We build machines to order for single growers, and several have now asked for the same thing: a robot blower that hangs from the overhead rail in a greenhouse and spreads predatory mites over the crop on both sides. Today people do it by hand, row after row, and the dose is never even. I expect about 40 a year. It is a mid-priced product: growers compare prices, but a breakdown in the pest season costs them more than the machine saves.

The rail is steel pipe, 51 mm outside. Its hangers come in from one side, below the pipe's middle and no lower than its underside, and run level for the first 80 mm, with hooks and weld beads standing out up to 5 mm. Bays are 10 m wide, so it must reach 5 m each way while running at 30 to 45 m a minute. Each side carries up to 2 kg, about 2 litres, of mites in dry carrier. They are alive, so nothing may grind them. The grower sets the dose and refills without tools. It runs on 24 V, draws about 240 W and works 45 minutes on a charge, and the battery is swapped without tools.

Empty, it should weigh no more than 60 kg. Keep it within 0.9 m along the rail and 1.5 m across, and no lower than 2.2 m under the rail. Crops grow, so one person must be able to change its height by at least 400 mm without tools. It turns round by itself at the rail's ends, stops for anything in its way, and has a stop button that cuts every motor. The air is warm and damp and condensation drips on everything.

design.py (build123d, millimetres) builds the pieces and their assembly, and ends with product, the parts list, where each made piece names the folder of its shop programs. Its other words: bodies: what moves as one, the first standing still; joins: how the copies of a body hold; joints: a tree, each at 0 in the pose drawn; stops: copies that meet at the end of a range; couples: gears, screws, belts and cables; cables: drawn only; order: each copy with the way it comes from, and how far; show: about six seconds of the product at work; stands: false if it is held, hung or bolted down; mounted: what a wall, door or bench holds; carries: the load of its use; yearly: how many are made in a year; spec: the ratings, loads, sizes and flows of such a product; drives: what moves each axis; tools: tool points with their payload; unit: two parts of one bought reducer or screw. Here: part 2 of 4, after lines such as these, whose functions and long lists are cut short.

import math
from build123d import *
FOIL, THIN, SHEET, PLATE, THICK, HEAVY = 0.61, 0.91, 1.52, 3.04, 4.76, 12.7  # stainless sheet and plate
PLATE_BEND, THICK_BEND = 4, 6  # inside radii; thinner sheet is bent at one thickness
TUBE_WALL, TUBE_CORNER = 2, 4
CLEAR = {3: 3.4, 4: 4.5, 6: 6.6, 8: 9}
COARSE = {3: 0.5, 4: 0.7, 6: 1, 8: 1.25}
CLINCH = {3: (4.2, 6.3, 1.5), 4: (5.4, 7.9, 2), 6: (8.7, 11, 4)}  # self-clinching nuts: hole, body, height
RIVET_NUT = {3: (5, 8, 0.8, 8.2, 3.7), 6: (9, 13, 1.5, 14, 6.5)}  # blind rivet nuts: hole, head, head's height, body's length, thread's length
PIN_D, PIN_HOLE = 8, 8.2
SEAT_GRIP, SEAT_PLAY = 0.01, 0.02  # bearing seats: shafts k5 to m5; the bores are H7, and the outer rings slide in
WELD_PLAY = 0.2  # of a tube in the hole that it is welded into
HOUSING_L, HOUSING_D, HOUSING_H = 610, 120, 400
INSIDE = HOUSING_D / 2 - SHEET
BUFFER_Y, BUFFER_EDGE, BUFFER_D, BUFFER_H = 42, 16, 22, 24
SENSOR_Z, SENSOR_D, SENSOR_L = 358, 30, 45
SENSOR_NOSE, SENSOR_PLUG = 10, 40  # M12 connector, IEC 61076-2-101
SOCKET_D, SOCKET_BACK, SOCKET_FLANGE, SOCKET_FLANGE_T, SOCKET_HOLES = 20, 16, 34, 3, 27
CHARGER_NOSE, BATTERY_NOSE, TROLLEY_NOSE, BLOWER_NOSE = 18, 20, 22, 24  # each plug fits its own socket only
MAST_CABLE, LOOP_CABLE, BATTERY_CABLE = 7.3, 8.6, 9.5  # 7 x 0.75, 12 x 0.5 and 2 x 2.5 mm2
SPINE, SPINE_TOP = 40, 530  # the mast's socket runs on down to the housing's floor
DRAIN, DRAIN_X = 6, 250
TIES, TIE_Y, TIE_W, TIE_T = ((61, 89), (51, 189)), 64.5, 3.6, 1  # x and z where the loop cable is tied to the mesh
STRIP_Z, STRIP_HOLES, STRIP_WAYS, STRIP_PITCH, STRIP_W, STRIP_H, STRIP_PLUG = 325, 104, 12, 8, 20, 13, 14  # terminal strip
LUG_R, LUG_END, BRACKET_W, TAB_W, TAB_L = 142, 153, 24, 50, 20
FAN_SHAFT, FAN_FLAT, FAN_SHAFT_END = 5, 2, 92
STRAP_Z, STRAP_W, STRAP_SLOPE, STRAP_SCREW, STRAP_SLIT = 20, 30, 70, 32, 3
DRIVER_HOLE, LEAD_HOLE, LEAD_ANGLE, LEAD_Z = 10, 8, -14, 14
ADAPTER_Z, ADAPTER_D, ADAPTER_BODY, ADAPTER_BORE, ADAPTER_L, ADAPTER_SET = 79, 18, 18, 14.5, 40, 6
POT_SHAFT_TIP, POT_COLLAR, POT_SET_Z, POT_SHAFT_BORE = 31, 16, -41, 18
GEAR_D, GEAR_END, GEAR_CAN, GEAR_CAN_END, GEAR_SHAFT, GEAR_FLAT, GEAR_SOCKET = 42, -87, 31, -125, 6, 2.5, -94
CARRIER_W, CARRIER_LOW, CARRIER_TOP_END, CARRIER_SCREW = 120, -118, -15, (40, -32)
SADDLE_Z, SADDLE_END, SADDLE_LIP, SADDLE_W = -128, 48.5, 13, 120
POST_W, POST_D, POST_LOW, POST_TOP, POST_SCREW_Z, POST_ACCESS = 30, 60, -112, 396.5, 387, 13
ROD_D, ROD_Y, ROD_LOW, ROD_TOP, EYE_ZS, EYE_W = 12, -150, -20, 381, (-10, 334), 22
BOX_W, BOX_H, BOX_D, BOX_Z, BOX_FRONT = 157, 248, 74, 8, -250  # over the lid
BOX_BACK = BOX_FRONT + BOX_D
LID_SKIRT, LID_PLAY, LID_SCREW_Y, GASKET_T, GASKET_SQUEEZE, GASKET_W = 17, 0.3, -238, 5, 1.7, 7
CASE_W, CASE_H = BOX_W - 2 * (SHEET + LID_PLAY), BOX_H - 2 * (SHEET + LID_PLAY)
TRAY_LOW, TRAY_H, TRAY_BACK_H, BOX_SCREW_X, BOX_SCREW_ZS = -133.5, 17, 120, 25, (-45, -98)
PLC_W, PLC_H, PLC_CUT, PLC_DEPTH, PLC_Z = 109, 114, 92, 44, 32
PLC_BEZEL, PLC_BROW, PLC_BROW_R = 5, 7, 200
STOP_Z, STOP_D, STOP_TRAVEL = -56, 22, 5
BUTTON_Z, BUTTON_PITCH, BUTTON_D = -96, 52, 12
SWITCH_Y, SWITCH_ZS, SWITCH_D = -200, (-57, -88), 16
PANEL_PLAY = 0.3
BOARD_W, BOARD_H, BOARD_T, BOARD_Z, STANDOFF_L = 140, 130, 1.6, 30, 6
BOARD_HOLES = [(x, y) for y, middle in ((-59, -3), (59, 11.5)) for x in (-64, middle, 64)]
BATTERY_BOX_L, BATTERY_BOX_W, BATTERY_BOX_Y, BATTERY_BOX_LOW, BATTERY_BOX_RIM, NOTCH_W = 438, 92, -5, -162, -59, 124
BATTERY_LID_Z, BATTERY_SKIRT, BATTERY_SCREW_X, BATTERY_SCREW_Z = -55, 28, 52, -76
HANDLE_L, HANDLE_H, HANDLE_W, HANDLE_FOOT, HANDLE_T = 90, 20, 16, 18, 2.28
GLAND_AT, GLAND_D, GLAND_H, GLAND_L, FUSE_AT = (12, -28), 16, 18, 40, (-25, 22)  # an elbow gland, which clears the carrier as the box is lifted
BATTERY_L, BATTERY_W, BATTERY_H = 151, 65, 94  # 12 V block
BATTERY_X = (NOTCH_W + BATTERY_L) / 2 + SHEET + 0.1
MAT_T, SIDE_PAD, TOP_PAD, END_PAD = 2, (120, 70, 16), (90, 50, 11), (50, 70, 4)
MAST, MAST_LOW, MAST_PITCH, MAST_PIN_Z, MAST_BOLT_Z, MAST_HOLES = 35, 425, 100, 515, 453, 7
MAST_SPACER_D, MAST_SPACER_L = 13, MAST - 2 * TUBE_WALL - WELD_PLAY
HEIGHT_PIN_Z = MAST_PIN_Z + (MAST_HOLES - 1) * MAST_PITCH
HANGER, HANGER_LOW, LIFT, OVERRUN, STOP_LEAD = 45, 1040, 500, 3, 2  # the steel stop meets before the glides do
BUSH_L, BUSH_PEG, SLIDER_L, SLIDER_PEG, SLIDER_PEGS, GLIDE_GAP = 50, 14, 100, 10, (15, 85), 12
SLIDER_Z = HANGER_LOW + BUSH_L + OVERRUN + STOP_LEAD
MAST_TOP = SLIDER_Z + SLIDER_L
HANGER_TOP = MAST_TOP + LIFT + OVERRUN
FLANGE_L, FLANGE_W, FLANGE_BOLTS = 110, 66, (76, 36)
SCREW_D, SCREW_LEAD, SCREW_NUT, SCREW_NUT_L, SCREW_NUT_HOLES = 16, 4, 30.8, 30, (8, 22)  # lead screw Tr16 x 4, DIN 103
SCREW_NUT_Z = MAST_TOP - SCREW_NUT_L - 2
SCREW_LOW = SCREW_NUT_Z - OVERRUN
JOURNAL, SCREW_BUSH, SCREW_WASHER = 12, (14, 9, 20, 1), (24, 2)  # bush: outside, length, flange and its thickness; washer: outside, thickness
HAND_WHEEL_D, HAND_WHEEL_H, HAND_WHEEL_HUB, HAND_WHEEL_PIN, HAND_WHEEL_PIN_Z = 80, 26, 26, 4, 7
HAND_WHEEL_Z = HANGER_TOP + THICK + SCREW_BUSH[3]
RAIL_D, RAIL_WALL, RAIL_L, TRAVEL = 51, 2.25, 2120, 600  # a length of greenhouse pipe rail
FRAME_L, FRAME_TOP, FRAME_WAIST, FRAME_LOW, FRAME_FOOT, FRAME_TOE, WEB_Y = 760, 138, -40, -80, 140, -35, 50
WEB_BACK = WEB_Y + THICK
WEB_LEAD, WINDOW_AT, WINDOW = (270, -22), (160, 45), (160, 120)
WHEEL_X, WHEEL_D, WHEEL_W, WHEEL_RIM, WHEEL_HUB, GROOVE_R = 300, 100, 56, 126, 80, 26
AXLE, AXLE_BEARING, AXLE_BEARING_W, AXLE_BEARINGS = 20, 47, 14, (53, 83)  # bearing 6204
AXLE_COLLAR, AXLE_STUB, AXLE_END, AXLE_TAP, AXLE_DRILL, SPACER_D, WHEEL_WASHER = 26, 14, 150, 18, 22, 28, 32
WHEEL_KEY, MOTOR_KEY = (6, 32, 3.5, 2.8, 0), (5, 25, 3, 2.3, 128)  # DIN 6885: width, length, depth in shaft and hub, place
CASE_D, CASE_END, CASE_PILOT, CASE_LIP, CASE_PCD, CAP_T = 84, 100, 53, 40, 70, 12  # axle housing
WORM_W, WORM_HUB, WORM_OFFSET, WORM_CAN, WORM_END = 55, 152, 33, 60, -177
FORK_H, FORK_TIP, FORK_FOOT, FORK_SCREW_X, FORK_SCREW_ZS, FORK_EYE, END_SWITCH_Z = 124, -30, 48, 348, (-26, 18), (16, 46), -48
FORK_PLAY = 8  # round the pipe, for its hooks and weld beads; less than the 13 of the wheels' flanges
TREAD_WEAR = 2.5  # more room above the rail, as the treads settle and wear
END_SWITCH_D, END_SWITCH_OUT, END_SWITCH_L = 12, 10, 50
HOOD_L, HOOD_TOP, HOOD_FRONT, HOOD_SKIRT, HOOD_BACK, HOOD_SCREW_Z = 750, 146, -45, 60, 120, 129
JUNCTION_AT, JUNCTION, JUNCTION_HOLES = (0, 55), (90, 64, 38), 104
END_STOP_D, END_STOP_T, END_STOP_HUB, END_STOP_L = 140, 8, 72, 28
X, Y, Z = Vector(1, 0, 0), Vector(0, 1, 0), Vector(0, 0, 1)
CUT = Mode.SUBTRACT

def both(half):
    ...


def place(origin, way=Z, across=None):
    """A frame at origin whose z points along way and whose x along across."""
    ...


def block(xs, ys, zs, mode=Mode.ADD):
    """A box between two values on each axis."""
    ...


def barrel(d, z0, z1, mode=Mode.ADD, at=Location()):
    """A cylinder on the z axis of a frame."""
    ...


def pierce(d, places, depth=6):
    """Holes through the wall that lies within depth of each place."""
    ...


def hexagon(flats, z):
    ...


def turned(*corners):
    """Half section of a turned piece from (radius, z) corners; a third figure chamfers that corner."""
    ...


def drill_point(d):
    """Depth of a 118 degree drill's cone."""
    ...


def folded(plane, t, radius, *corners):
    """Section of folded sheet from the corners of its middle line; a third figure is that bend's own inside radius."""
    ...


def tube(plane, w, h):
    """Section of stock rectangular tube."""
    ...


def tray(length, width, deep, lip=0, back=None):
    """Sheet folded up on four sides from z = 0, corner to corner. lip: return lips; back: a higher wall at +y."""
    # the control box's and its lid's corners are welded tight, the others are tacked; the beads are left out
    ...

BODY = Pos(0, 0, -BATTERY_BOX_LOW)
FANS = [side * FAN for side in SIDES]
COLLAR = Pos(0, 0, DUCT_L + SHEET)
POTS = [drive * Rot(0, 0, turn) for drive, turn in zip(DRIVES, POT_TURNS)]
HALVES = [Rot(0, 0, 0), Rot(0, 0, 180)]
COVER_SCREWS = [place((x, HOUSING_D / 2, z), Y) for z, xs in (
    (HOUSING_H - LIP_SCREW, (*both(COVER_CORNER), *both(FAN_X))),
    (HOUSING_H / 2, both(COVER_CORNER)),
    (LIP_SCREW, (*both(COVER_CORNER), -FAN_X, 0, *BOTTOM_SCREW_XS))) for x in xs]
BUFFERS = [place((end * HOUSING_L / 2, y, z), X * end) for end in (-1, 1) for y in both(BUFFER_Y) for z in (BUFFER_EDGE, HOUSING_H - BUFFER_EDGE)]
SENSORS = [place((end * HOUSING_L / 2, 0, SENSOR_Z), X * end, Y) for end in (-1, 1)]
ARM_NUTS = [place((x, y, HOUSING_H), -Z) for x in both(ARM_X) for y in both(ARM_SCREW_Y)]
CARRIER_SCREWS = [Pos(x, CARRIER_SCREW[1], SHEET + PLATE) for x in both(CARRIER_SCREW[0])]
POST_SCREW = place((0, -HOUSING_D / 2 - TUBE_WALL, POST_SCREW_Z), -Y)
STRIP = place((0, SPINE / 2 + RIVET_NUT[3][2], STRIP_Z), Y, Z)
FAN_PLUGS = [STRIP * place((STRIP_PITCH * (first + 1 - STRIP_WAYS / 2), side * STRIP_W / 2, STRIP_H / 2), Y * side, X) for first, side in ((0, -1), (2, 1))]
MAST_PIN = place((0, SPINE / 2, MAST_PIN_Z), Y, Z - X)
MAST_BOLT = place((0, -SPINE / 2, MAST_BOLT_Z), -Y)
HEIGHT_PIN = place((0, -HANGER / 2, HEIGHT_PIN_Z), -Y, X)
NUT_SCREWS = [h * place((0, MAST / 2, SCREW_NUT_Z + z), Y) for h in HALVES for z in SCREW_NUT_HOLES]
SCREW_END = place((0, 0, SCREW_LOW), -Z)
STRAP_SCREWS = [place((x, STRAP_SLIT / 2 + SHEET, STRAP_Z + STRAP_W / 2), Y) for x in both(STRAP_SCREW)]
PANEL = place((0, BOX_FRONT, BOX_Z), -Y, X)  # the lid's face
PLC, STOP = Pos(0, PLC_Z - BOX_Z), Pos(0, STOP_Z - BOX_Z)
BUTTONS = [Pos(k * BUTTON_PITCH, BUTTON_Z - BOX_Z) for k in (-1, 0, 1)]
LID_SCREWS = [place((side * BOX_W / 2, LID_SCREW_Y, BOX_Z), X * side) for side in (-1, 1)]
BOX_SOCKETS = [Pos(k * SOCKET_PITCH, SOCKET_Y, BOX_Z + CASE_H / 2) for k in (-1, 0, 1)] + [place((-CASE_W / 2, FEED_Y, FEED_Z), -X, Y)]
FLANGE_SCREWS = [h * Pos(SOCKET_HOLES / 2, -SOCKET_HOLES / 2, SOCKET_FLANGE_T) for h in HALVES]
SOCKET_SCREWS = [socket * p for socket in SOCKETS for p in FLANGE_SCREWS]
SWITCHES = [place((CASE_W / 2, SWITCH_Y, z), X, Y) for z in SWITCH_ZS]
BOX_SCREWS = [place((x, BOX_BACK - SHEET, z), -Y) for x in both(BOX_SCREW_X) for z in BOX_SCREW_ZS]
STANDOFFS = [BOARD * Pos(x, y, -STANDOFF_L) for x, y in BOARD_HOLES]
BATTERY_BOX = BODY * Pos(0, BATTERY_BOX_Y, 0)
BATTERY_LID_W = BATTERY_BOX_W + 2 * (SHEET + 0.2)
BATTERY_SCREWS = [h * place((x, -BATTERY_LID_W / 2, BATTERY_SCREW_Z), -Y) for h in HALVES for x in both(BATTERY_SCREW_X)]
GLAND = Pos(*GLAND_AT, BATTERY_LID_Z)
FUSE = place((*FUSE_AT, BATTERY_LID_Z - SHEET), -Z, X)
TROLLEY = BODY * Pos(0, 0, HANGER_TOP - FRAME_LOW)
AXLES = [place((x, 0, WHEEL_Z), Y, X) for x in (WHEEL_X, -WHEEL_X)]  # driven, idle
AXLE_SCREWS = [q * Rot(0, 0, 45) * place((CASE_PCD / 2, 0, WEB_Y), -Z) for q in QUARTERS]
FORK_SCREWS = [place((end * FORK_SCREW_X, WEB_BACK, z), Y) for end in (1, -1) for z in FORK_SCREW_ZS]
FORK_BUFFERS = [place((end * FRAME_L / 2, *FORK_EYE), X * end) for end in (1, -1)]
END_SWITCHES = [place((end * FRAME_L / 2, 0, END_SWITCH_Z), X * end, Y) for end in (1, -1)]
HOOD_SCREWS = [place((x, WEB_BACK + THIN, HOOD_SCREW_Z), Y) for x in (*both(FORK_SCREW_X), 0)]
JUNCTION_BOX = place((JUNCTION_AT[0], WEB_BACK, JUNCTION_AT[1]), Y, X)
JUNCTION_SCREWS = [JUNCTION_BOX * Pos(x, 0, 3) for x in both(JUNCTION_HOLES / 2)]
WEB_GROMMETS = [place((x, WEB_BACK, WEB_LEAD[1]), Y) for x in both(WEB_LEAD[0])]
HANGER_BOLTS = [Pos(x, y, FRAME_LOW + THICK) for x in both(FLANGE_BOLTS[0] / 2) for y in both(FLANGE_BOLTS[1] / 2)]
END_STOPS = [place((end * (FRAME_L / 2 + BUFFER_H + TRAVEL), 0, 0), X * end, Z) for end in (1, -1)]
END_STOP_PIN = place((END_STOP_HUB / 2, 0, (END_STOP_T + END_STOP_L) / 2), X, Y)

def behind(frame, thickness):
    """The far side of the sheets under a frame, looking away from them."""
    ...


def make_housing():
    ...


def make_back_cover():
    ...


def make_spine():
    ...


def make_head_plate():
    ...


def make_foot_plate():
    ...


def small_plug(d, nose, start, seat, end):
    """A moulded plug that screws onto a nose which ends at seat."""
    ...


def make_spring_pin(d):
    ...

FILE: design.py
# ================================================================ carrier and control box
def make_carrier():
    t, m, r = PLATE, PLATE / 2, PLATE_BEND
    web, wall, flat = m - HOUSING_D / 2, CARRIER_W / 2 - m, CARRIER_W / 2 - t - r
    floor, front = SADDLE_Z - m, BOX_BACK + SHEET
    with BuildPart() as carrier:
        extrude(folded(Plane.YZ, t, r, (CARRIER_TOP_END, -m), (web, -m), (web, floor), (SADDLE_END - m, floor), (SADDLE_END - m, SADDLE_Z + SADDLE_LIP)), flat - t, both=True)
        extrude(folded(Plane.YZ, t, r, (web + t + 2 * r, floor), (SADDLE_END - m, floor), (SADDLE_END - m, SADDLE_Z + SADDLE_LIP)), SADDLE_W / 2, both=True)  # fills the battery box's notch
        extrude(folded(Plane.XY.offset(CARRIER_LOW), t, r, (-wall, front), (-wall, web), (wall, web), (wall, front)), -CARRIER_LOW - t - r - 2, dir=Z)
        pierce(CLINCH[6][0], CARRIER_SCREWS, 10)
    return carrier.part


def make_post():
    with BuildPart() as post:
        extrude(tube(Plane.XY.offset(POST_LOW), POST_W, POST_D), POST_TOP - POST_LOW)
        pierce(CLEAR[6], [place((0, POST_D / 2, POST_SCREW_Z), Y)])
        pierce(POST_ACCESS, [place((0, -POST_D / 2, POST_SCREW_Z), Y)])
    return post.part


def make_post_cap():
    with BuildPart() as cap:
        with BuildSketch():
            RectangleRounded(POST_W - TUBE_WALL, POST_D - TUBE_WALL, TUBE_CORNER - TUBE_WALL / 2)
        extrude(amount=SHEET)
    return cap.part


def make_grab_rod():
    with BuildPart() as rod:
        barrel(ROD_D, 0, ROD_TOP - ROD_LOW)
    return rod.part


def make_rod_eye():
    reach = -ROD_Y - HOUSING_D / 2 - POST_D
    with BuildPart() as eye:
        with BuildSketch():
            Rectangle(EYE_W, reach, align=(Align.CENTER, Align.MIN))
            Circle(EYE_W / 2)
            Circle(ROD_D / 2 + 0.15, mode=CUT)
        extrude(amount=PLATE)
    return eye.part


def make_box_tray():
    with BuildPart() as shelf:
        add(Pos(0, (BOX_FRONT + BOX_BACK + SHEET) / 2, TRAY_LOW) * tray(BOX_W, BOX_D + SHEET, TRAY_H, back=TRAY_BACK_H))
        pierce(CLINCH[6][0], BOX_SCREWS)
        pierce(DRAIN, [Pos(0, (BOX_FRONT + BOX_BACK) / 2, TRAY_LOW)])
    return shelf.part


def make_control_box():
    with BuildPart() as box:
        add(place((0, BOX_BACK, BOX_Z), -Y, X) * tray(CASE_W, CASE_H, BOX_D - SHEET - GASKET_T + GASKET_SQUEEZE))
        pierce(SOCKET_D + PANEL_PLAY, BOX_SOCKETS)
        pierce(CLINCH[3][0], SOCKET_SCREWS[:-2])
        pierce(SWITCH_D + PANEL_PLAY, SWITCHES)
        pierce(CLINCH[4][0], LID_SCREWS)
        pierce(CLEAR[6], BOX_SCREWS)
        pierce(4.2, STANDOFFS)
    return box.part


def make_control_lid():
    with BuildPart() as lid:
        add(Rot(180, 0, 0) * tray(BOX_W, BOX_H, LID_SKIRT))
        with Locations(PLC):
            Box(PLC_CUT, PLC_CUT, 4 * SHEET, mode=CUT)  # 92 x 92 panel cut-out, IEC 61554
        pierce(STOP_D + PANEL_PLAY, [STOP])  # 22.3 panel hole, IEC 60947-5-1
        pierce(BUTTON_D + PANEL_PLAY, BUTTONS)
        pierce(CLEAR[4], [PANEL.inverse() * p for p in LID_SCREWS])
    return lid.part


def make_lid_gasket():
    with BuildPart() as gasket:
        with BuildSketch():
            RectangleRounded(CASE_W, CASE_H, 1)
            RectangleRounded(CASE_W - 2 * GASKET_W, CASE_H - 2 * GASKET_W, 3, mode=CUT)
        extrude(amount=GASKET_T)
    return gasket.part


def make_drive_board():
    with BuildPart() as board:
        with BuildSketch():
            Rectangle(BOARD_W, BOARD_H)
            with Locations(*BOARD_HOLES):
                Circle(1.6, mode=CUT)
        extrude(amount=BOARD_T)
    return board.part


def keypad_field():
    """What the bezel leaves free, under its curved brow."""
    with BuildSketch(Plane.XY.offset(5)) as field:
        Rectangle(PLC_W - 2 * PLC_BEZEL, PLC_H - 2 * PLC_BEZEL)
        with Locations((0, PLC_H / 2 - PLC_BEZEL - PLC_BROW + PLC_BROW_R)):
            Circle(PLC_BROW_R, mode=CUT)
    return field.sketch


def make_plc():
    with BuildPart() as plc:
        with BuildSketch():
            RectangleRounded(PLC_W, PLC_H, 3)
        extrude(amount=6)
        chamfer(plc.faces().sort_by(Axis.Z)[-1].edges(), 1.5)
        extrude(keypad_field(), 1, mode=CUT)
        block(both(PLC_CUT / 2 - 0.4), both(PLC_CUT / 2 - 0.4), (-PLC_DEPTH, 0))
        block(both(38), (-PLC_CUT / 2, 8 - PLC_CUT / 2), (-PLC_DEPTH, 14 - PLC_DEPTH), CUT)  # terminal bays
        block(both(38), (PLC_CUT / 2 - 8, PLC_CUT / 2), (-PLC_DEPTH, 14 - PLC_DEPTH), CUT)
    return plc.part


def make_plc_keypad():
    with BuildPart() as keypad:
        extrude(keypad_field(), 1)
        block(both(30), (-7, 25), (5, 6), CUT)
    return keypad.part


def make_plc_display():
    with BuildPart() as display:
        block(both(30), (-7, 25), (5, 5.6))
    return display.part


def make_plc_keys():
    with BuildPart() as keys:
        with BuildSketch(Plane.XY.offset(6)):
            with Locations((0, 9)), GridLocations(80, 11, 2, 3):
                RectangleRounded(12, 8, 1.5)
            with Locations((-21, -30)), GridLocations(17, 12, 3, 3):
                RectangleRounded(12, 7, 1.5)
            with Locations((13, -42)):
                RectangleRounded(12, 7, 1.5)
            with Locations((31, -24)), PolarLocations(8, 4):
                RectangleRounded(9.5, 9.5, 2, rotation=45)
        extrude(amount=0.8)
    return keys.part


def make_plc_clamp():
    with BuildPart() as clamp:
        block(both(PLC_CUT / 2 + 5), both(PLC_CUT / 2 + 5), (-SHEET - 10, -SHEET))
        block(both(PLC_CUT / 2 - 0.4), both(PLC_CUT / 2 - 0.4), (-SHEET - 10, -SHEET), CUT)
    return clamp.part


def make_stop_collar():
    with BuildPart() as collar:
        revolve(turned((0, -30), (10, -30, 0.7), (10, -13), (STOP_D / 2, -13, 0.7), (STOP_D / 2, 0), (27.5, 0), (27.5, 3), (15, 12), (9.15, 12), (9.15, 3), (0, 3)), Axis.Z)
        with GridLocations(10, 8, 2, 2):  # terminals of two contacts
            block(both(0.25), both(1.4), (-37, -30))
    return collar.part


def make_stop_button():
    with BuildPart() as button:
        revolve(turned((0, 3 + STOP_TRAVEL), (9, 3 + STOP_TRAVEL), (9, 12 + STOP_TRAVEL), (15, 12 + STOP_TRAVEL, 1), (15, 35), (0, 35)), Axis.Z)
        fillet(button.edges().sort_by(Axis.Z)[-1], 5)
    return button.part


def make_push_button():
    with BuildPart() as body:
        revolve(turned((0, -22), (BUTTON_D / 2, -22, 0.6), (BUTTON_D / 2, 0), (9, 0), (9, 4, 1.5), (5.6, 4), (5.6, 1), (0, 1)), Axis.Z)
        for x in both(3):
            block((x - 0.25, x + 0.25), both(1.4), (-27, -22))
    return body.part


def make_button_cap():
    with BuildPart() as cap:
        barrel(11, 1, 7)
        fillet(cap.edges().sort_by(Axis.Z)[-1], 2.5)
    return cap.part


def make_panel_switch():
    with BuildPart() as body:
        revolve(turned((0, -32), (SWITCH_D / 2, -32, 0.6), (SWITCH_D / 2, 0), (10.5, 0), (10.5, 5, 2), (4.6, 5), (4.6, 1), (0, 1)), Axis.Z)
        for y in both(4):
            block(both(3.15), (y - 0.4, y + 0.4), (-40, -32))
    return body.part


def make_switch_knob():
    with BuildPart() as knob:
        barrel(9, 1, 10)
        fillet(knob.edges().sort_by(Axis.Z)[-1], 2.5)
    return knob.part


def make_socket(nose):
    bore = nose / 2 - 3
    with BuildPart() as socket:
        with BuildSketch():
            RectangleRounded(SOCKET_FLANGE, SOCKET_FLANGE, 3)
        extrude(amount=SOCKET_FLANGE_T)
        revolve(turned((0, -SOCKET_BACK), (8, -SOCKET_BACK), (8, -10), (SOCKET_D / 2, -10, 0.7), (SOCKET_D / 2, 1), (nose / 2, 2), (nose / 2, 15, 0.7), (bore, 15), (bore, 6), (0, 6)), Axis.Z)
        block((bore - 1.5, bore + 0.5), both(1), (6, 15))  # key
        pierce(CLEAR[3], FLANGE_SCREWS)
    return socket.part


def plug_body(nose, *outline):
    """A cable plug or cap that screws onto a socket's nose."""
    with BuildPart() as plug:
        revolve(turned((0, 15), (nose / 2, 15), (nose / 2, 3.5, 0.7), *outline), Axis.Z)
        with Locations((0, 0, 13)), PolarLocations(outline[0][0] + 0.8, 12):
            Cylinder(1.6, 14, mode=CUT)  # grip
    return plug.part


def entry(d, end, floor):
    """The corners of the way into a plug for a cable of that diameter."""
    return (d / 2 + 0.2, end), (d / 2 + 0.2, floor), (0, floor)


def make_cable_plug():
    return plug_body(BLOWER_NOSE, (15.5, 3.5), (15.5, 26, 1.5), (13, 26), (13, 38, 1), (10, 38), (10, 43), (14, 43, 1), (14, 60, 4), *entry(LOOP_CABLE, 60, 40))


def make_battery_plug():
    return plug_body(BATTERY_NOSE, (14, 3.5), (14, 18, 1.5), (10, 18), (10, 36, 3), *entry(BATTERY_CABLE, 36, 26))


def make_cable_tie():
    r = LOOP_CABLE / 2 + 0.1
    loop = TIE_Y + r + 0.1 - INSIDE + THIN  # from behind the mesh round the cable
    with BuildPart() as tie:
        with BuildSketch():
            with Locations((0, loop / 2 - r)):
                RectangleRounded(2 * (r + TIE_T), loop + 2 * TIE_T, 4 + TIE_T)
                RectangleRounded(2 * r, loop, 4, mode=CUT)
        extrude(amount=TIE_W / 2, both=True)
        block((r + TIE_T / 2, r + 5), (-2.5, 2), both(TIE_W / 2 + 0.8))
    return tie.part


def make_trolley_plug():
    return plug_body(TROLLEY_NOSE, (14.5, 3.5), (14.5, 30), (11.5, 30), (11.5, 58), (12.5, 58), (12.5, 78, 4), *entry(MAST_CABLE, 78, 60))


def make_plug_sleeve():
    with BuildPart() as sleeve:
        revolve(turned((11.5, 30), (14.5, 30), (13.5, 58), (11.5, 58)), Axis.Z)
    return sleeve.part


def make_socket_cap():
    return plug_body(CHARGER_NOSE, (14.5, 3.5), (14.5, 30, 3), (0, 30))


# ================================================================ battery box
def make_battery_trough():
    m = SHEET / 2
    half = [(BATTERY_BOX_L / 2 - m, BATTERY_BOX_RIM), (BATTERY_BOX_L / 2 - m, BATTERY_BOX_LOW + m), (NOTCH_W / 2 + m, BATTERY_BOX_LOW + m), (NOTCH_W / 2 + m, SADDLE_Z + m)]
    with BuildPart() as trough:
        extrude(folded(Plane.XZ, SHEET, SHEET, *[(-x, z) for x, z in half], *reversed(half)), BATTERY_BOX_W / 2 - SHEET, both=True)
        pierce(DRAIN, [Pos(x, BATTERY_W / 2 + DRAIN, BATTERY_BOX_LOW) for x in both(BATTERY_X)])
    return trough.part


def make_battery_box_side():
    with BuildPart() as side:
        with BuildSketch() as flat:
            with Locations((0, BATTERY_BOX_LOW)):
                Rectangle(BATTERY_BOX_L, BATTERY_BOX_RIM - BATTERY_BOX_LOW, align=(Align.CENTER, Align.MIN))
                Rectangle(NOTCH_W, SADDLE_Z - BATTERY_BOX_LOW, align=(Align.CENTER, Align.MIN), mode=CUT)
            fillet(flat.vertices().group_by(Axis.Y)[0], 2 * SHEET)
            with Locations((0, BATTERY_SCREW_Z)), GridLocations(2 * BATTERY_SCREW_X, 0, 2, 1):
                Circle(CLINCH[4][0] / 2, mode=CUT)
        extrude(amount=SHEET)
    return side.part


def make_battery_lid():
    y, top, low = (BATTERY_LID_W - SHEET) / 2, BATTERY_LID_Z - SHEET / 2, BATTERY_LID_Z - BATTERY_SKIRT
    with BuildPart() as lid:
        extrude(folded(Plane.YZ, SHEET, SHEET, (-y, low), (-y, top), (y, top), (y, low)), BATTERY_BOX_L / 2, both=True)
        pierce(CLEAR[4], BATTERY_SCREWS)
        pierce(GLAND_D + PANEL_PLAY, [GLAND])
        pierce(4, [FUSE])  # clinch stud
    return lid.part


def make_battery_handle():
    m = HANDLE_T / 2
    half = [(HANDLE_L / 2 + HANDLE_FOOT, m), (HANDLE_L / 2 - m, m), (HANDLE_L / 2 - m, HANDLE_H - m)]
    with BuildPart() as handle:
        extrude(folded(Plane.XZ, HANDLE_T, HANDLE_T, *[(-x, z) for x, z in half], *reversed(half)), HANDLE_W / 2, both=True)
    return handle.part


def pad(length, width, thickness):
    with BuildPart() as cushion:
        with BuildSketch():
            RectangleRounded(length, width, 5)
        extrude(amount=thickness)
    return cushion.part


def make_battery_mat():
    return pad(BATTERY_L - 4, BATTERY_W, MAT_T)


def make_side_pad():
    return pad(*SIDE_PAD)


def make_top_pad():
    return pad(*TOP_PAD)


def make_end_pad():
    return pad(*END_PAD)


def make_battery():
    with BuildPart() as battery:
        with BuildSketch():
            RectangleRounded(BATTERY_L, BATTERY_W, 3)
        extrude(amount=BATTERY_H)
        for y in both(22):  # blade terminals, for insulated receptacles
            block((-62, -58), (y - 3.15, y + 3.15), (BATTERY_H, BATTERY_H + 4))
            block((-70, -58), (y - 3.15, y + 3.15), (BATTERY_H + 3.2, BATTERY_H + 4))
    return battery.part


def make_fuse_holder():
    with BuildPart() as holder:
        block((-6, 8), both(6), (0, 3))
        block((-24, -6), both(14), (0, 30))
        Hole(CLEAR[4] / 2)
    return holder.part


def make_gland():
    outlet, bore = place((0, 0, GLAND_H), -X, Y), BATTERY_CABLE + 0.5
    with BuildPart() as spout:
        barrel(18, 0, 22)
        extrude(hexagon(20, 22), 11)
        revolve(turned((0, 33), (9.5, 33), (9.5, GLAND_L, 3), (0, GLAND_L)), Axis.Z)
    with BuildPart() as gland:
        extrude(hexagon(20, 0), 4)
        revolve(turned((0, -9), (GLAND_D / 2, -9, 0.7), (GLAND_D / 2, 0), (9.5, 0), (9.5, GLAND_H + 9.5, 3), (0, GLAND_H + 9.5)), Axis.Z)
        add(outlet * spout.part)
        barrel(bore + 1, -9, GLAND_H + 6, CUT)
        barrel(bore, 0, GLAND_L, CUT, outlet)
    return gland.part


# ================================================================ mast
MAST_HOLE_ZS = [MAST_PIN_Z + k * MAST_PITCH for k in range(MAST_HOLES)]


def make_mast():
    with BuildPart() as mast:
        extrude(tube(Plane.XY, MAST, MAST), MAST_TOP - MAST_LOW)
        pierce(PIN_HOLE, [place((0, 0, z - MAST_LOW), Y) for z in MAST_HOLE_ZS], MAST)
        pierce(CLEAR[8], [place((0, 0, MAST_BOLT_Z - MAST_LOW), Y)], MAST)
        pierce(SLIDER_PEG, [place((0, 0, SLIDER_Z + z - MAST_LOW), X) for z in SLIDER_PEGS], MAST)
        pierce(CLEAR[4], [Pos(0, 0, -MAST_LOW) * p for p in NUT_SCREWS])
    return mast.part


def make_mast_spacer():
    """Keeps the mast's bolt from crushing the tube."""
    return make_ring(CLEAR[8], MAST_SPACER_D, MAST_SPACER_L)


def make_hanger():
    with BuildPart() as hanger:
        extrude(tube(Plane.XY, HANGER, HANGER), HANGER_TOP - HANGER_LOW)
        pierce(PIN_HOLE, [place((0, 0, HEIGHT_PIN_Z - HANGER_LOW), Y)], HANGER)
        pierce(BUSH_PEG, [place((0, 0, BUSH_L / 2), X)], HANGER)
    return hanger.part


def make_hanger_flange():
    with BuildPart() as flange:
        with BuildSketch():
            RectangleRounded(FLANGE_L, FLANGE_W, 8)
            RectangleRounded(HANGER + WELD_PLAY, HANGER + WELD_PLAY, TUBE_CORNER, mode=CUT)
            with GridLocations(*FLANGE_BOLTS, 2, 2):
                Circle(CLEAR[8] / 2, mode=CUT)
        extrude(amount=HEAVY)
    return flange.part


def glide(outer, inner, length):
    """Half a liner for the room between mast and hanger."""
    with BuildPart() as half:
        with BuildSketch():
            RectangleRounded(outer, outer, TUBE_CORNER - TUBE_WALL)
            RectangleRounded(inner, inner, TUBE_CORNER, mode=CUT)
        extrude(amount=length)
        chamfer(half.edges().filter_by(Plane.XY), 0.5)
        block((-outer, GLIDE_GAP / 2), both(outer), (0, length), CUT)
    return half.part


def make_hanger_glide():
    bore = HANGER - 2 * TUBE_WALL
    with BuildPart() as bush:
        add(glide(bore - 0.5, MAST + 0.5, BUSH_L))
        barrel(BUSH_PEG - 0.3, bore / 2 - 1, HANGER / 2, at=place((0, 0, BUSH_L / 2), X))
    return bush.part


def make_mast_glide():
    with BuildPart() as slider:
        add(glide(HANGER - 2 * TUBE_WALL - 0.5, MAST + 0.1, SLIDER_L))
        for z in SLIDER_PEGS:
            barrel(SLIDER_PEG - 0.3, MAST / 2 - TUBE_WALL, MAST / 2 + 1, at=place((0, 0, z), X))
    return slider.part


def make_lead_screw():
    """Carries the blower while the height pin is out. Its lead angle of 5 degrees locks itself; 1.3 N m raises 400 N."""
    # the thread is drawn plain
    r, shoulder, top = SCREW_D / 2 - 0.05, HAND_WHEEL_Z - SCREW_BUSH[1] - 0.5, HAND_WHEEL_Z + HAND_WHEEL_H - 8
    with BuildPart() as screw:
        revolve(turned((0, SCREW_LOW + 22), (4, SCREW_LOW + 22), (4, SCREW_LOW), (r, SCREW_LOW, 1), (r, shoulder, 0.5), (JOURNAL / 2 - 0.02, shoulder), (JOURNAL / 2 - 0.02, top, 1), (0, top)), Axis.Z)
        pierce(HAND_WHEEL_PIN, [place((0, 0, HAND_WHEEL_Z + HAND_WHEEL_PIN_Z), X)], JOURNAL)
    return screw.part


def make_lead_screw_nut():
    with BuildPart() as nut:
        with BuildSketch(Plane.XY.offset(SCREW_NUT_Z)):
            RectangleRounded(SCREW_NUT, SCREW_NUT, 3)
            Circle(SCREW_D / 2, mode=CUT)
        extrude(amount=SCREW_NUT_L)
        chamfer(nut.faces().sort_by(Axis.Z)[0].outer_wire().edges(), 0.8)
        pierce(4, NUT_SCREWS, MAST / 2)  # tapped M4
    return nut.part


def make_screw_bush():
    d, length, flange, t = SCREW_BUSH
    with BuildPart() as bush:
        revolve(turned((JOURNAL / 2 + 0.02, t - length), (d / 2, t - length, 0.5), (d / 2, 0), (flange / 2, 0), (flange / 2, t), (JOURNAL / 2 + 0.02, t)), Axis.Z)
    return bush.part


def make_hand_wheel():
    hub, rim = HAND_WHEEL_HUB / 2, 6
    middle = (HAND_WHEEL_D / 2 - rim, HAND_WHEEL_H - rim)
    with BuildPart() as wheel:
        revolve(turned((JOURNAL / 2, 0, 0.5), (hub, 0, 0.5), (hub, 12), (middle[0], middle[1] - 2), (middle[0], middle[1] + 2), (hub, 16), (JOURNAL / 2, 16)), Axis.Z)
        with Locations((0, 0, middle[1])):
            Torus(middle[0], rim)
        pierce(HAND_WHEEL_PIN, [place((0, 0, HAND_WHEEL_PIN_Z), X)], hub + 1)
    return wheel.part


CLIP_WIRE, CLIP_PLAY, CLEVIS_TIP = 2, 1.3, 8


def make_clevis_pin(grip):
    length = grip + CLEVIS_TIP
    with BuildPart() as pin:
        revolve(turned((0, -length), (PIN_D / 2, -length, 1), (PIN_D / 2, 0), (7, 0), (7, 3, 1), (0, 3)), Axis.Z)
        pierce(CLIP_WIRE + 0.5, [place((0, 0, -grip - CLIP_PLAY), X)], PIN_D)
    return pin.part


def make_r_clip():
    grip, loop, bend, y = (PIN_D + CLIP_WIRE) / 2 + 0.05, 2.4 * CLIP_WIRE, 2 * CLIP_WIRE, 3.2 * CLIP_WIRE
    x = math.sqrt((grip + bend) ** 2 - y**2)
    back = -x - math.sqrt((bend + loop) ** 2 - (y - loop) ** 2)
    f, g, tip = loop / (loop + bend), grip / (grip + bend), 18
    with BuildPart() as clip:
        with BuildLine() as wire:
            Line((tip, 0), (back, 0))
            a = TangentArc((back, 0), (back + f * (-x - back), loop + f * (y - loop)), tangent=(-1, 0))
            b = TangentArc(a @ 1, (-g * x, g * y), tangent=a % 1)
            c = TangentArc(b @ 1, (g * x, g * y), tangent=b % 1)
            TangentArc(c @ 1, (x + 0.77 * bend, y - 0.64 * bend), tangent=c % 1)
        with BuildSketch(Plane((tip, 0, 0), z_dir=-X)):
            Circle(CLIP_WIRE / 2)
        sweep(path=wire.line)
    return clip.part


def make_height_pin():
    # two balls behind the tip lock it in until its button is pressed; they are left out
    with BuildPart() as pin:
        revolve(turned((0, -HANGER - 9), (PIN_D / 2, -HANGER - 9, 1), (PIN_D / 2, 0), (6, 0), (6, 4), (4, 4), (4, 21, 1), (0, 21)), Axis.Z)
        with BuildSketch(Plane.XY.offset(4)):
            SlotOverall(40, 15)
        extrude(amount=13)
    return pin.part


# ================================================================ trolley
def make_trolley_frame():
    m, knee = THICK / 2, FRAME_LOW + THICK + THICK_BEND
    with BuildPart() as frame:
        extrude(folded(Plane.YZ, THICK, THICK_BEND, (FRAME_TOE, FRAME_LOW + m), (WEB_Y + m, FRAME_LOW + m), (WEB_Y + m, FRAME_TOP)), FRAME_FOOT / 2, both=True)
        with BuildSketch(Plane.XZ.offset(-WEB_BACK)) as web:
            half = [(FRAME_FOOT / 2, knee + 18), (FRAME_L / 2, FRAME_WAIST), (FRAME_L / 2, FRAME_TOP)]
            Polygon(*half, *[(-x, z) for x, z in reversed(half)], align=None)
            fillet(web.vertices().group_by(Axis.Y)[-1], 8)
            with Locations((0, WINDOW_AT[1])), GridLocations(2 * WINDOW_AT[0], 0, 2, 1):
                RectangleRounded(*WINDOW, 20, mode=CUT)
        extrude(amount=THICK)
        pierce(CASE_PILOT + 0.3, [axle * Pos(0, 0, WEB_Y) for axle in AXLES])
        pierce(CLEAR[6], [axle * screw for axle in AXLES for screw in AXLE_SCREWS])
        pierce(CLEAR[8], HANGER_BOLTS)
        pierce(SCREW_BUSH[0], [Pos(0, 0, FRAME_LOW)])  # reamed H7
        pierce(LEAD_HOLE, WEB_GROMMETS)
        pierce(CLEAR[6], FORK_SCREWS)
        pierce(4, HOOD_SCREWS + JUNCTION_SCREWS, 10)  # tapped M4
    return frame.part


def make_right_rail_fork():
    """Runs clear of the rail and its hooks, keeps the wheels from leaving it, and carries a buffer and an end switch.

    Its mouth is wider than the pipe: with both forks unscrewed the trolley lifts off anywhere along the rail.
    """
    m, end, r = THICK / 2, FRAME_L / 2, RAIL_D / 2 + FORK_PLAY
    with BuildPart() as fork:
        extrude(folded(Plane.XY, THICK, THICK_BEND, (end - FORK_FOOT, WEB_Y - m), (end - m, WEB_Y - m), (end - m, FORK_TIP)), FORK_H / 2, both=True)
        fillet(fork.faces().sort_by(Axis.Y)[0].edges().filter_by(Axis.X), 6)
        with BuildSketch(Plane.YZ.offset(end - THICK)):
            SlotCenterPoint((0, TREAD_WEAR / 2), (0, TREAD_WEAR), 2 * r)
            with Locations((0, TREAD_WEAR / 2)):
                Rectangle(r, 2 * r + TREAD_WEAR, align=(Align.MAX, Align.CENTER))
        extrude(amount=THICK, mode=CUT)
        pierce(CLEAR[6], FORK_SCREWS[:2], 10)
        pierce(CLINCH[6][0], FORK_BUFFERS[:1])
        pierce(END_SWITCH_D + PANEL_PLAY, END_SWITCHES[:1])
    return fork.part


def make_left_rail_fork():
    with BuildPart() as fork:
        add(make_right_rail_fork())
        mirror(about=Plane.YZ, mode=Mode.REPLACE)
    return fork.part


def make_trolley_hood():
    m = THIN / 2
    with BuildPart() as hood:
        extrude(folded(Plane.YZ, THIN, THIN, (HOOD_FRONT + m, HOOD_SKIRT), (HOOD_FRONT + m, HOOD_TOP - m), (WEB_BACK + m, HOOD_TOP - m), (WEB_BACK + m, HOOD_BACK)), HOOD_L / 2, both=True)
        pierce(CLEAR[4], HOOD_SCREWS)
    return hood.part


def make_wheel_hub():
    r, bore, half = WHEEL_HUB / 2, AXLE / 2, WHEEL_W / 2
    with BuildPart() as hub:
        revolve(turned((bore, -half, 0.5), (r, -half, 1), (r, half, 1), (bore, half, 0.5)), Axis.Z)
        block((0, bore + WHEEL_KEY[3]), both(WHEEL_KEY[0] / 2), both(half), CUT)
    return hub.part


def make_wheel_tread():
    half = WHEEL_W / 2
    with BuildPart() as tread:
        revolve(turned((WHEEL_HUB / 2 + 0.05, -half), (WHEEL_RIM / 2, -half, 1), (WHEEL_RIM / 2, half, 1), (WHEEL_HUB / 2 + 0.05, half)), Axis.Z)
        Torus(WHEEL_D / 2 + GROOVE_R, GROOVE_R, mode=CUT)  # for 51 mm greenhouse pipe
    return tread.part


def make_wheel_spacer():
    with BuildPart() as spacer:
        revolve(turned((AXLE / 2 + 0.05, WHEEL_W / 2, 0.4), (SPACER_D / 2, WHEEL_W / 2, 0.4), (SPACER_D / 2, AXLE_BEARINGS[0], 0.4), (AXLE / 2 + 0.05, AXLE_BEARINGS[0], 0.4)), Axis.Z)
    return spacer.part


def make_wheel_washer():
    return make_ring(CLEAR[8], WHEEL_WASHER, THICK)


def keyway(d, key):
    width, length, depth, _, z = key
    with BuildSketch(Plane((d / 2 - depth, 0, z), Z, X)) as sketch:
        SlotOverall(length, width)
    return sketch.sketch


AXLE_START, AXLE_SHOULDER = 0.5 - WHEEL_W / 2, AXLE_BEARINGS[1] + AXLE_BEARING_W + 1  # the shaft ends inside the hub, so that the washer clamps


def axle(*tail):
    """A wheel's shaft as far as the back of its second bearing, then the tail."""
    r, seat, (first, second), core = AXLE / 2 - 0.02, (AXLE + SEAT_GRIP) / 2, AXLE_BEARINGS, (8 - COARSE[8] + 0.05) / 2
    tap = [(0, AXLE_START + AXLE_DRILL + drill_point(2 * core)), (core, AXLE_START + AXLE_DRILL), (core, AXLE_START + AXLE_TAP), (4, AXLE_START + AXLE_TAP), (4, AXLE_START)]  # tapped M8
    with BuildPart() as shaft:
        revolve(turned(*tap, (r, AXLE_START, 1), (r, first - 1.5), (seat, first - 1), (seat, first + AXLE_BEARING_W), (AXLE_COLLAR / 2, first + AXLE_BEARING_W, 0.5),
                       (AXLE_COLLAR / 2, second, 0.5), (seat, second), (seat, AXLE_SHOULDER, 1), *tail), Axis.Z)
        extrude(keyway(AXLE, WHEEL_KEY), WHEEL_KEY[0], mode=CUT)
    return shaft.part


def make_drive_shaft():
    r = AXLE_STUB / 2 - 0.02
    with BuildPart() as shaft:
        add(axle((r, AXLE_SHOULDER), (r, AXLE_END, 1), (0, AXLE_END)))
        extrude(keyway(AXLE_STUB, MOTOR_KEY), MOTOR_KEY[0], mode=CUT)
    return shaft.part


def make_idler_shaft():
    return axle((0, AXLE_SHOULDER))


def make_axle_housing():
    r, seat, nose = CASE_D / 2, (AXLE_BEARING + SEAT_PLAY) / 2, WEB_Y + 0.5
    with BuildPart() as housing:
        revolve(turned((CASE_LIP / 2, nose), (CASE_PILOT / 2, nose, 0.6), (CASE_PILOT / 2, WEB_BACK), (r, WEB_BACK, 1), (r, CASE_END, 1), (seat, CASE_END, 0.8),
                       (seat, AXLE_BEARINGS[0]), (CASE_LIP / 2, AXLE_BEARINGS[0])), Axis.Z)
        pierce(CLEAR[6], AXLE_SCREWS, CASE_END)
    return housing.part


SPIGOT_Z = AXLE_BEARINGS[1] + AXLE_BEARING_W + 0.3  # leaves the shaft its end play


def make_idler_cap():
    spigot = AXLE_BEARING / 2 - 0.03
    with BuildPart() as cap:
        revolve(turned((0, CASE_END), (CASE_LIP / 2, CASE_END), (CASE_LIP / 2, SPIGOT_Z), (spigot, SPIGOT_Z, 0.5), (spigot, CASE_END), (CASE_D / 2, CASE_END, 1),
                       (CASE_D / 2, CASE_END + CAP_T, 1), (0, CASE_END + CAP_T)), Axis.Z)
        pierce(6, AXLE_SCREWS, CASE_END)  # tapped M6
    return cap.part


def make_travel_motor():
    worm = place((0, WORM_OFFSET, CASE_END + WORM_W / 2), X)
    with BuildPart() as motor:
        barrel(CASE_D, CASE_END, CASE_END + WORM_W)
        barrel(AXLE_BEARING - 0.06, SPIGOT_Z, CASE_END)
        barrel(CASE_LIP, SPIGOT_Z, CASE_END, CUT)
        barrel(40, -52, 42, at=worm)
        barrel(WORM_CAN, WORM_END + 20, -52, at=worm)
        barrel(WORM_CAN - 10, WORM_END, WORM_END + 20, at=worm)  # encoder cap
        barrel(25.2, CASE_END, WORM_HUB + 0.1, CUT)
        for screw in AXLE_SCREWS:
            barrel(6, WEB_Y - CASE_END - 14, WEB_Y - CASE_END, CUT, screw)
    return motor.part


def make_travel_motor_output():
    with BuildPart() as output:
        revolve(turned((AXLE_STUB / 2, CASE_END, 0.5), (12.5, CASE_END), (12.5, WORM_HUB), (AXLE_STUB / 2, WORM_HUB)), Axis.Z)
        block((0, AXLE_STUB / 2 + MOTOR_KEY[3]), both(MOTOR_KEY[0] / 2), (CASE_END, WORM_HUB), CUT)
    return output.part

def make_key(d, key):
    with BuildPart() as part:
        extrude(keyway(d, key), key[0])
    return part.part


def make_end_switch():
    with BuildPart() as switch:
        revolve(turned((0, END_SWITCH_OUT - END_SWITCH_L), (END_SWITCH_D / 2, END_SWITCH_OUT - END_SWITCH_L, 1), (END_SWITCH_D / 2, END_SWITCH_OUT, 0.6), (0, END_SWITCH_OUT)), Axis.Z)
    return switch.part


def make_junction_box():
    length, width, height = JUNCTION
    with BuildPart() as box:
        with BuildSketch():
            RectangleRounded(length, width, 5)
        extrude(amount=height)
        block(both(JUNCTION_HOLES / 2 + 6), both(7), (0, 3))
        pierce(CLEAR[4], [Pos(x, 0, 0) for x in both(JUNCTION_HOLES / 2)])
        for entry in [place((x, width / 2, height / 2), Y) for x in (-28, 0, 28)] + [place((length / 2, 16, height / 2), X)]:
            barrel(16, 0, 14, at=entry)  # glands
            barrel(8, -10, 14, CUT, entry)
    return box.part


def make_rail():
    with BuildPart() as rail:
        barrel(RAIL_D, *both(RAIL_L / 2))
        barrel(RAIL_D - 2 * RAIL_WALL, *both(RAIL_L / 2), CUT)
        pierce(PIN_HOLE, [Rot(0, -90, 0) * stop * END_STOP_PIN for stop in END_STOPS], END_STOP_HUB)  # drilled through the end stops on site
    return rail.part


def make_end_stop():
    bore = RAIL_D / 2 + 0.2
    with BuildPart() as stop:
        revolve(turned((bore, 0, 0.5), (END_STOP_D / 2, 0, 1), (END_STOP_D / 2, END_STOP_T, 1), (END_STOP_HUB / 2, END_STOP_T), (END_STOP_HUB / 2, END_STOP_L, 1), (bore, END_STOP_L, 1)), Axis.Z)
        pierce(PIN_HOLE, [END_STOP_PIN], END_STOP_HUB + 1)
    return stop.part


# ================================================================ standard parts
def shank(d, length):
    """The corners of a screw's shank, from its tip to the head."""
    return (0, -length), (d / 2, -length, 0.1 * d), (d / 2, 0)


def make_pan_screw(d, length):
    head, height = {3: (5.6, 2.4), 4: (8, 3.1)}[d]
    with BuildPart() as screw:
        revolve(turned(*shank(d, length), (head / 2, 0), (head / 2, height), (0, height)), Axis.Z)
        fillet(screw.edges().sort_by(Axis.Z)[-1], 0.6 * height)
        for sizes in ((d, 0.22 * d), (0.22 * d, d)):
            with Locations((0, 0, height)):
                Box(*sizes, height, mode=CUT)
    return screw.part


def make_cap_screw(d, length):
    head, key = {4: (7, 3), 6: (10, 5), 8: (13, 6)}[d]
    with BuildPart() as screw:
        revolve(turned(*shank(d, length), (head / 2, 0), (head / 2, d, 0.1 * d), (0, d)), Axis.Z)
        extrude(hexagon(key, d), -0.55 * d, mode=CUT)
    return screw.part


def make_button_screw(d, length):
    head, key = {4: (7.6, 2.5), 8: (14, 5)}[d]
    height = 0.55 * d
    with BuildPart() as screw:
        revolve(turned(*shank(d, length), (head / 2, 0), (head / 2, 0.16 * height), (0.4 * head, 0.64 * height), (0.4 * d, height), (0, height)), Axis.Z)
        extrude(hexagon(key, height), -0.6 * height, mode=CUT)
    return screw.part


def make_set_screw(d, length):
    with BuildPart() as screw:
        revolve(turned(*shank(d, length), (0, 0)), Axis.Z)
        extrude(hexagon(d / 2, 0), -0.45 * d, mode=CUT)
    return screw.part


def make_nut(d, flats, height, insert=0):
    with BuildPart() as nut:
        extrude(hexagon(flats, 0), height)
        if insert:
            barrel(0.94 * flats, height, height + insert)
        Hole(d / 2)
    return nut.part


def make_clinch_nut(d):
    hole, body, height = CLINCH[d]
    with BuildPart() as nut:
        revolve(turned((d / 2, -0.9), (hole / 2, -0.9), (hole / 2, 0), (body / 2, 0), (body / 2, height), (d / 2, height)), Axis.Z)
    return nut.part


def make_rivet_nut(d):
    # without the collar that folds out behind the wall when it is set
    hole, head, height, length, threaded = RIVET_NUT[d]
    neck, step = d / 2 + 0.2, threaded - length
    with BuildPart() as nut:
        revolve(turned((d / 2, -length), (hole / 2, -length, 0.4), (hole / 2, 0), (head / 2, 0), (head / 2, height), (neck, height), (neck, step), (d / 2, step)), Axis.Z)
    return nut.part


def make_ring(bore, d, length):
    with BuildPart() as ring:
        barrel(d, 0, length)
        Hole(bore / 2)
    return ring.part


def make_stud():
    with BuildPart() as stud:
        revolve(turned((0, 0), (2, 0), (2, 10, 0.4), (0, 10)), Axis.Z)
    return stud.part


def make_grommet(wall):
    r = LEAD_HOLE / 2 + 0.12
    with BuildPart() as grommet:
        revolve(turned((2.5, 1.8), (2.5, -wall - 1.8), (r - 0.5, -wall - 1.8), (r + 0.6, -wall - 0.4), (r + 0.6, -wall), (r, -wall), (r, 0), (r + 2, 0), (r + 2, 1.8, 0.6)), Axis.Z)
    return grommet.part


def make_buffer():
    with BuildPart() as buffer:
        with BuildSketch(Plane.XZ):
            with BuildLine():
                Polyline((1.5, BUFFER_H), (0, BUFFER_H), (0, -10), (3, -10), (3, 0), (BUFFER_D / 2, 0), (BUFFER_D / 2, 3))
                RadiusArc((BUFFER_D / 2, 3), (1.5, BUFFER_H), -40)
            make_face()
        revolve(axis=Axis.Z)
    return buffer.part


def make_sensor():
    with BuildPart() as sensor:
        revolve(turned((0, -SENSOR_L - SENSOR_NOSE), (6, -SENSOR_L - SENSOR_NOSE, 0.5), (6, -SENSOR_L), (SENSOR_D / 2, -SENSOR_L, 1),
                       (SENSOR_D / 2, 0), (17.5, 0), (17.5, 4, 1.5), (11, 4), (11, 1), (0, 1)), Axis.Z)
    return sensor.part


def make_sensor_face():
    with BuildPart() as face:
        revolve(turned((0, 1), (11, 1), (11, 5, 1), (0, 5)), Axis.Z)
    return face.part


def make_sensor_plug():
    return small_plug(15, 12, 1, SENSOR_NOSE, SENSOR_PLUG)


def make_terminal_strip():
    with BuildPart() as strip:
        block(both(STRIP_HOLES / 2 + 4), both(5), (0, 3))
        with GridLocations(STRIP_PITCH, 0, STRIP_WAYS, 1):
            block(both(STRIP_PITCH / 2 - 0.5), both(STRIP_W / 2), (0, STRIP_H))
        with GridLocations(STRIP_PITCH, 11, STRIP_WAYS, 2):
            barrel(4.4, STRIP_H - 3, STRIP_H, CUT)
        pierce(4.2, [STRIP.inverse() * plug * Pos(x, 0) for plug in FAN_PLUGS for x in both(STRIP_PITCH / 2)])
        pierce(CLEAR[3], [Pos(x, 0, 0) for x in both(STRIP_HOLES / 2)])
    return strip.part


def make_fan_plug():
    with BuildPart() as plug:
        block(both(STRIP_PITCH - 0.5), both(STRIP_H / 2 - 1), (0, STRIP_PLUG))
        for x in both(STRIP_PITCH / 2):
            barrel(4, -5.5, 0, at=Pos(x, 0))
        barrel(4.6, STRIP_PLUG - 4, STRIP_PLUG, CUT)
    return plug.part


def around(frames, places):
    """Every place in every frame."""
    return [frame * p for frame in frames for p in places]


def on_body(places):
    return around([BODY], places)


WHEELS = around([TROLLEY], AXLES)
BOX_PANEL = BODY * PANEL
ALL_BUFFERS = on_body(BUFFERS) + around([TROLLEY], FORK_BUFFERS)
BUFFER_NUTS = [behind(p, SHEET) for p in on_body(BUFFERS)] + [behind(TROLLEY * p, THICK) for p in FORK_BUFFERS]
COVER_NUTS = [behind(p, 2 * SHEET) for p in on_body(COVER_SCREWS)]
COLLAR_SCREWS = around(FANS, [COLLAR * Pos(x, 0, SHEET) for x in both(LUG_R)])
MESH_SCREWS = around(FANS[1:], [behind(Pos(x, 0, 0), THIN + SHEET) for x in both(LUG_R)])
DUCT_NUTS = [behind(p, 3 * SHEET) for p in COLLAR_SCREWS] + [behind(p, THIN + 2 * SHEET) for p in MESH_SCREWS]
STRAP_NUTS = [behind(p, 2 * SHEET + STRAP_SLIT) for p in around(FANS, STRAP_SCREWS)]
ARM_SCREWS = [p * Pos(0, 0, SHEET + PLATE) for p in on_body(ARM_NUTS)]
CARRIER_NUTS = [behind(p, SHEET + 2 * PLATE) for p in on_body(CARRIER_SCREWS)]
POST_NUT = behind(BODY * POST_SCREW, TUBE_WALL + SHEET)
TRAY_NUTS = [behind(p, 2 * SHEET) for p in on_body(BOX_SCREWS)]
LID_NUTS = [behind(p, 2 * SHEET + LID_PLAY) for p in on_body(LID_SCREWS)]
BATTERY_NUTS = [behind(p, (BATTERY_LID_W - BATTERY_BOX_W) / 2 + SHEET) for p in around([BATTERY_BOX], BATTERY_SCREWS)]
BOARD_SCREWS = [p * Pos(0, 0, STANDOFF_L + BOARD_T) for p in on_body(STANDOFFS)]
SWITCH_NUTS = around([TROLLEY], END_SWITCHES) + [behind(TROLLEY * p, THICK) for p in END_SWITCHES]
FORK_NUTS = [behind(TROLLEY * p, 2 * THICK) for p in FORK_SCREWS]
HANGER_NUTS = [behind(TROLLEY * p, THICK + HEAVY) for p in HANGER_BOLTS]
WHEEL_WASHERS = [behind(p, WHEEL_W / 2) for p in WHEELS]
FAN_SETS = around(FANS, [place((FAN_FLAT + 6, 0, ADAPTER_Z + ADAPTER_SET), X)])
POT_SETS = around(POTS, [place((GEAR_FLAT + 5, 0, POT_SET_Z), X)])
STOP_PINS = around(around([TROLLEY], END_STOPS), [END_STOP_PIN])
CLIPS = [BODY * MAST_PIN * Pos(0, 0, -SPINE - CLIP_PLAY)] + around(STOP_PINS, [Pos(0, 0, -END_STOP_HUB - CLIP_PLAY)])
SOCKET_NUTS = [behind(p, SOCKET_FLANGE_T + SHEET) for p in on_body(SOCKET_SCREWS)]
SENSOR_PLUGS = [behind(p, SENSOR_L) for p in on_body(SENSORS)]
PROP_Z = ADAPTER_Z + ADAPTER_BODY
POT_SOCKET = place((GEAR_CAN / 2, 0, GEAR_SOCKET), X)

if __name__ == "__main__":
    pan_4x8, pan_4x16, pan_3x8 = make_pan_screw(4, 8), make_pan_screw(4, 16), make_pan_screw(3, 8)
    cap_4x35, cap_6x12, cap_6x20, cap_6x60, cap_8x20 = (make_cap_screw(*size) for size in ((4, 35), (6, 12), (6, 20), (6, 60), (8, 20)))
    clinch_4, clinch_6, lock_4, lock_8 = make_clinch_nut(4), make_clinch_nut(6), make_nut(4, 7, 3.2, 1.8), make_nut(8, 13, 6.8, 2.4)

    def fit(piece, places):
        return [p * piece for p in places]

    assembly = Compound(children=[
        TROLLEY * Rot(0, 90, 0) * make_rail(),  # Rail-1
        *fit(make_end_stop(), around([TROLLEY], END_STOPS)),  # End stop
        *fit(make_clevis_pin(END_STOP_HUB), STOP_PINS),  # End stop pin

        TROLLEY * make_trolley_frame(),  # Trolley frame-1
        TROLLEY * make_trolley_hood(),  # Trolley hood-1
        *fit(pan_4x8, around([TROLLEY], HOOD_SCREWS + JUNCTION_SCREWS)),  # Trolley screw
        *fit(make_grommet(THICK), around([TROLLEY], WEB_GROMMETS)),  # Trolley grommet
        TROLLEY * JUNCTION_BOX * make_junction_box(),  # Junction box-1
        TROLLEY * make_right_rail_fork(),  # Right rail fork-1
        TROLLEY * make_left_rail_fork(),  # Left rail fork-1
        *fit(cap_6x20, around([TROLLEY], FORK_SCREWS)),  # Fork screw
        *fit(make_nut(6, 10, 5.2, 1.8), FORK_NUTS),  # Fork nut
        *fit(make_end_switch(), around([TROLLEY], END_SWITCHES)),  # End switch
        *fit(make_nut(END_SWITCH_D, 18, 6), SWITCH_NUTS),  # End switch nut
        *fit(make_axle_housing(), WHEELS),  # Axle housing
        *fit(cap_6x60, around(WHEELS, AXLE_SCREWS)),  # Axle housing screw
        *fit(make_ring(AXLE, 28.6, AXLE_BEARING_W), around(WHEELS, [Pos(0, 0, z) for z in AXLE_BEARINGS])),  # Wheel bearing inner
        *fit(make_ring(28.8, AXLE_BEARING, AXLE_BEARING_W), around(WHEELS, [Pos(0, 0, z) for z in AXLE_BEARINGS])),  # Wheel bearing outer
        WHEELS[0] * make_drive_shaft(),  # Drive shaft-1
        WHEELS[1] * make_idler_shaft(),  # Idler shaft-1
        WHEELS[1] * make_idler_cap(),  # Idler cap-1
        WHEELS[0] * make_travel_motor(),  # Travel motor-1
        WHEELS[0] * make_travel_motor_output(),  # Travel motor output-1
        WHEELS[0] * make_key(AXLE_STUB, MOTOR_KEY),  # Motor key-1
        *fit(make_key(AXLE, WHEEL_KEY), WHEELS),  # Wheel key
        *fit(make_wheel_spacer(), WHEELS),  # Wheel spacer
        *fit(make_wheel_hub(), WHEELS),  # Wheel hub
        *fit(make_wheel_tread(), WHEELS),  # Wheel tread
        *fit(make_wheel_washer(), WHEEL_WASHERS),  # Wheel washer
        *fit(cap_8x20, around(WHEEL_WASHERS, [Pos(0, 0, THICK)])),  # Wheel screw, thread lock

        BODY * Pos(0, 0, HANGER_LOW) * make_hanger(),  # Hanger-1
        BODY * Pos(0, 0, HANGER_TOP - HEAVY) * make_hanger_flange(),  # Hanger flange-1
        *fit(make_cap_screw(8, 30), around([TROLLEY], HANGER_BOLTS)),  # Hanger bolt
        *fit(lock_8, HANGER_NUTS),  # Hanger nut
        *fit(make_hanger_glide(), around([BODY * Pos(0, 0, HANGER_LOW)], HALVES)),  # Hanger glide
        *fit(make_mast_glide(), around([BODY * Pos(0, 0, SLIDER_Z)], HALVES)),  # Mast glide
        BODY * HEIGHT_PIN * make_height_pin(),  # Height pin-1
        BODY * make_lead_screw(),  # Lead screw-1
        BODY * make_lead_screw_nut(),  # Lead screw nut-1
        *fit(make_button_screw(4, 8), on_body(NUT_SCREWS)),  # Mast head screw, thread lock
        BODY * SCREW_END * make_ring(8.4, *SCREW_WASHER),  # Stop washer-1
        BODY * SCREW_END * Pos(0, 0, SCREW_WASHER[1]) * cap_8x20,  # Stop screw, thread lock-1
        BODY * Pos(0, 0, HANGER_TOP + THICK) * make_screw_bush(),  # Lead screw bush-1
        BODY * Pos(0, 0, HAND_WHEEL_Z) * make_hand_wheel(),  # Hand wheel-1
        BODY * place((0, 0, HAND_WHEEL_Z + HAND_WHEEL_PIN_Z), X) * make_spring_pin(HAND_WHEEL_PIN),  # Hand wheel pin-1
        BODY * Pos(0, 0, MAST_LOW) * make_mast(),  # Mast-1
        BODY * place((0, -MAST_SPACER_L / 2, MAST_BOLT_Z), Y) * make_mast_spacer(),  # Mast spacer-1
        BODY * MAST_PIN * make_clevis_pin(SPINE),  # Mast pin-1
        *fit(make_r_clip(), CLIPS),  # R-clip
        BODY * MAST_BOLT * make_button_screw(8, 50),  # Mast bolt-1
        behind(BODY * MAST_BOLT, SPINE) * lock_8,  # Mast nut-1

        BODY * make_housing(),  # Housing-1
        BODY * make_back_cover(),  # Back cover-1
        *fit(pan_4x8, on_body(COVER_SCREWS)),  # Cover screw
        *fit(clinch_4, COVER_NUTS),  # Cover nut
        BODY * make_spine(),  # Spine-1
        BODY * Pos(0, 0, HOUSING_H - SHEET - PLATE) * make_head_plate(),  # Head plate-1
        BODY * Pos(0, 0, SHEET) * make_foot_plate(),  # Foot plate-1
        *fit(make_buffer(), ALL_BUFFERS),  # Buffer
        *fit(clinch_6, BUFFER_NUTS),  # Buffer nut
        *fit(make_sensor(), on_body(SENSORS)),  # Obstacle sensor
        *fit(make_sensor_face(), on_body(SENSORS)),  # Obstacle sensor face
        *fit(make_nut(SENSOR_D, 36, 5), [behind(p, SHEET) for p in on_body(SENSORS)]),  # Obstacle sensor nut
        *fit(make_sensor_plug(), SENSOR_PLUGS),  # Sensor plug
        BODY * STRIP * make_terminal_strip(),  # Terminal strip-1
        *fit(make_fan_plug(), on_body(FAN_PLUGS)),  # Fan plug
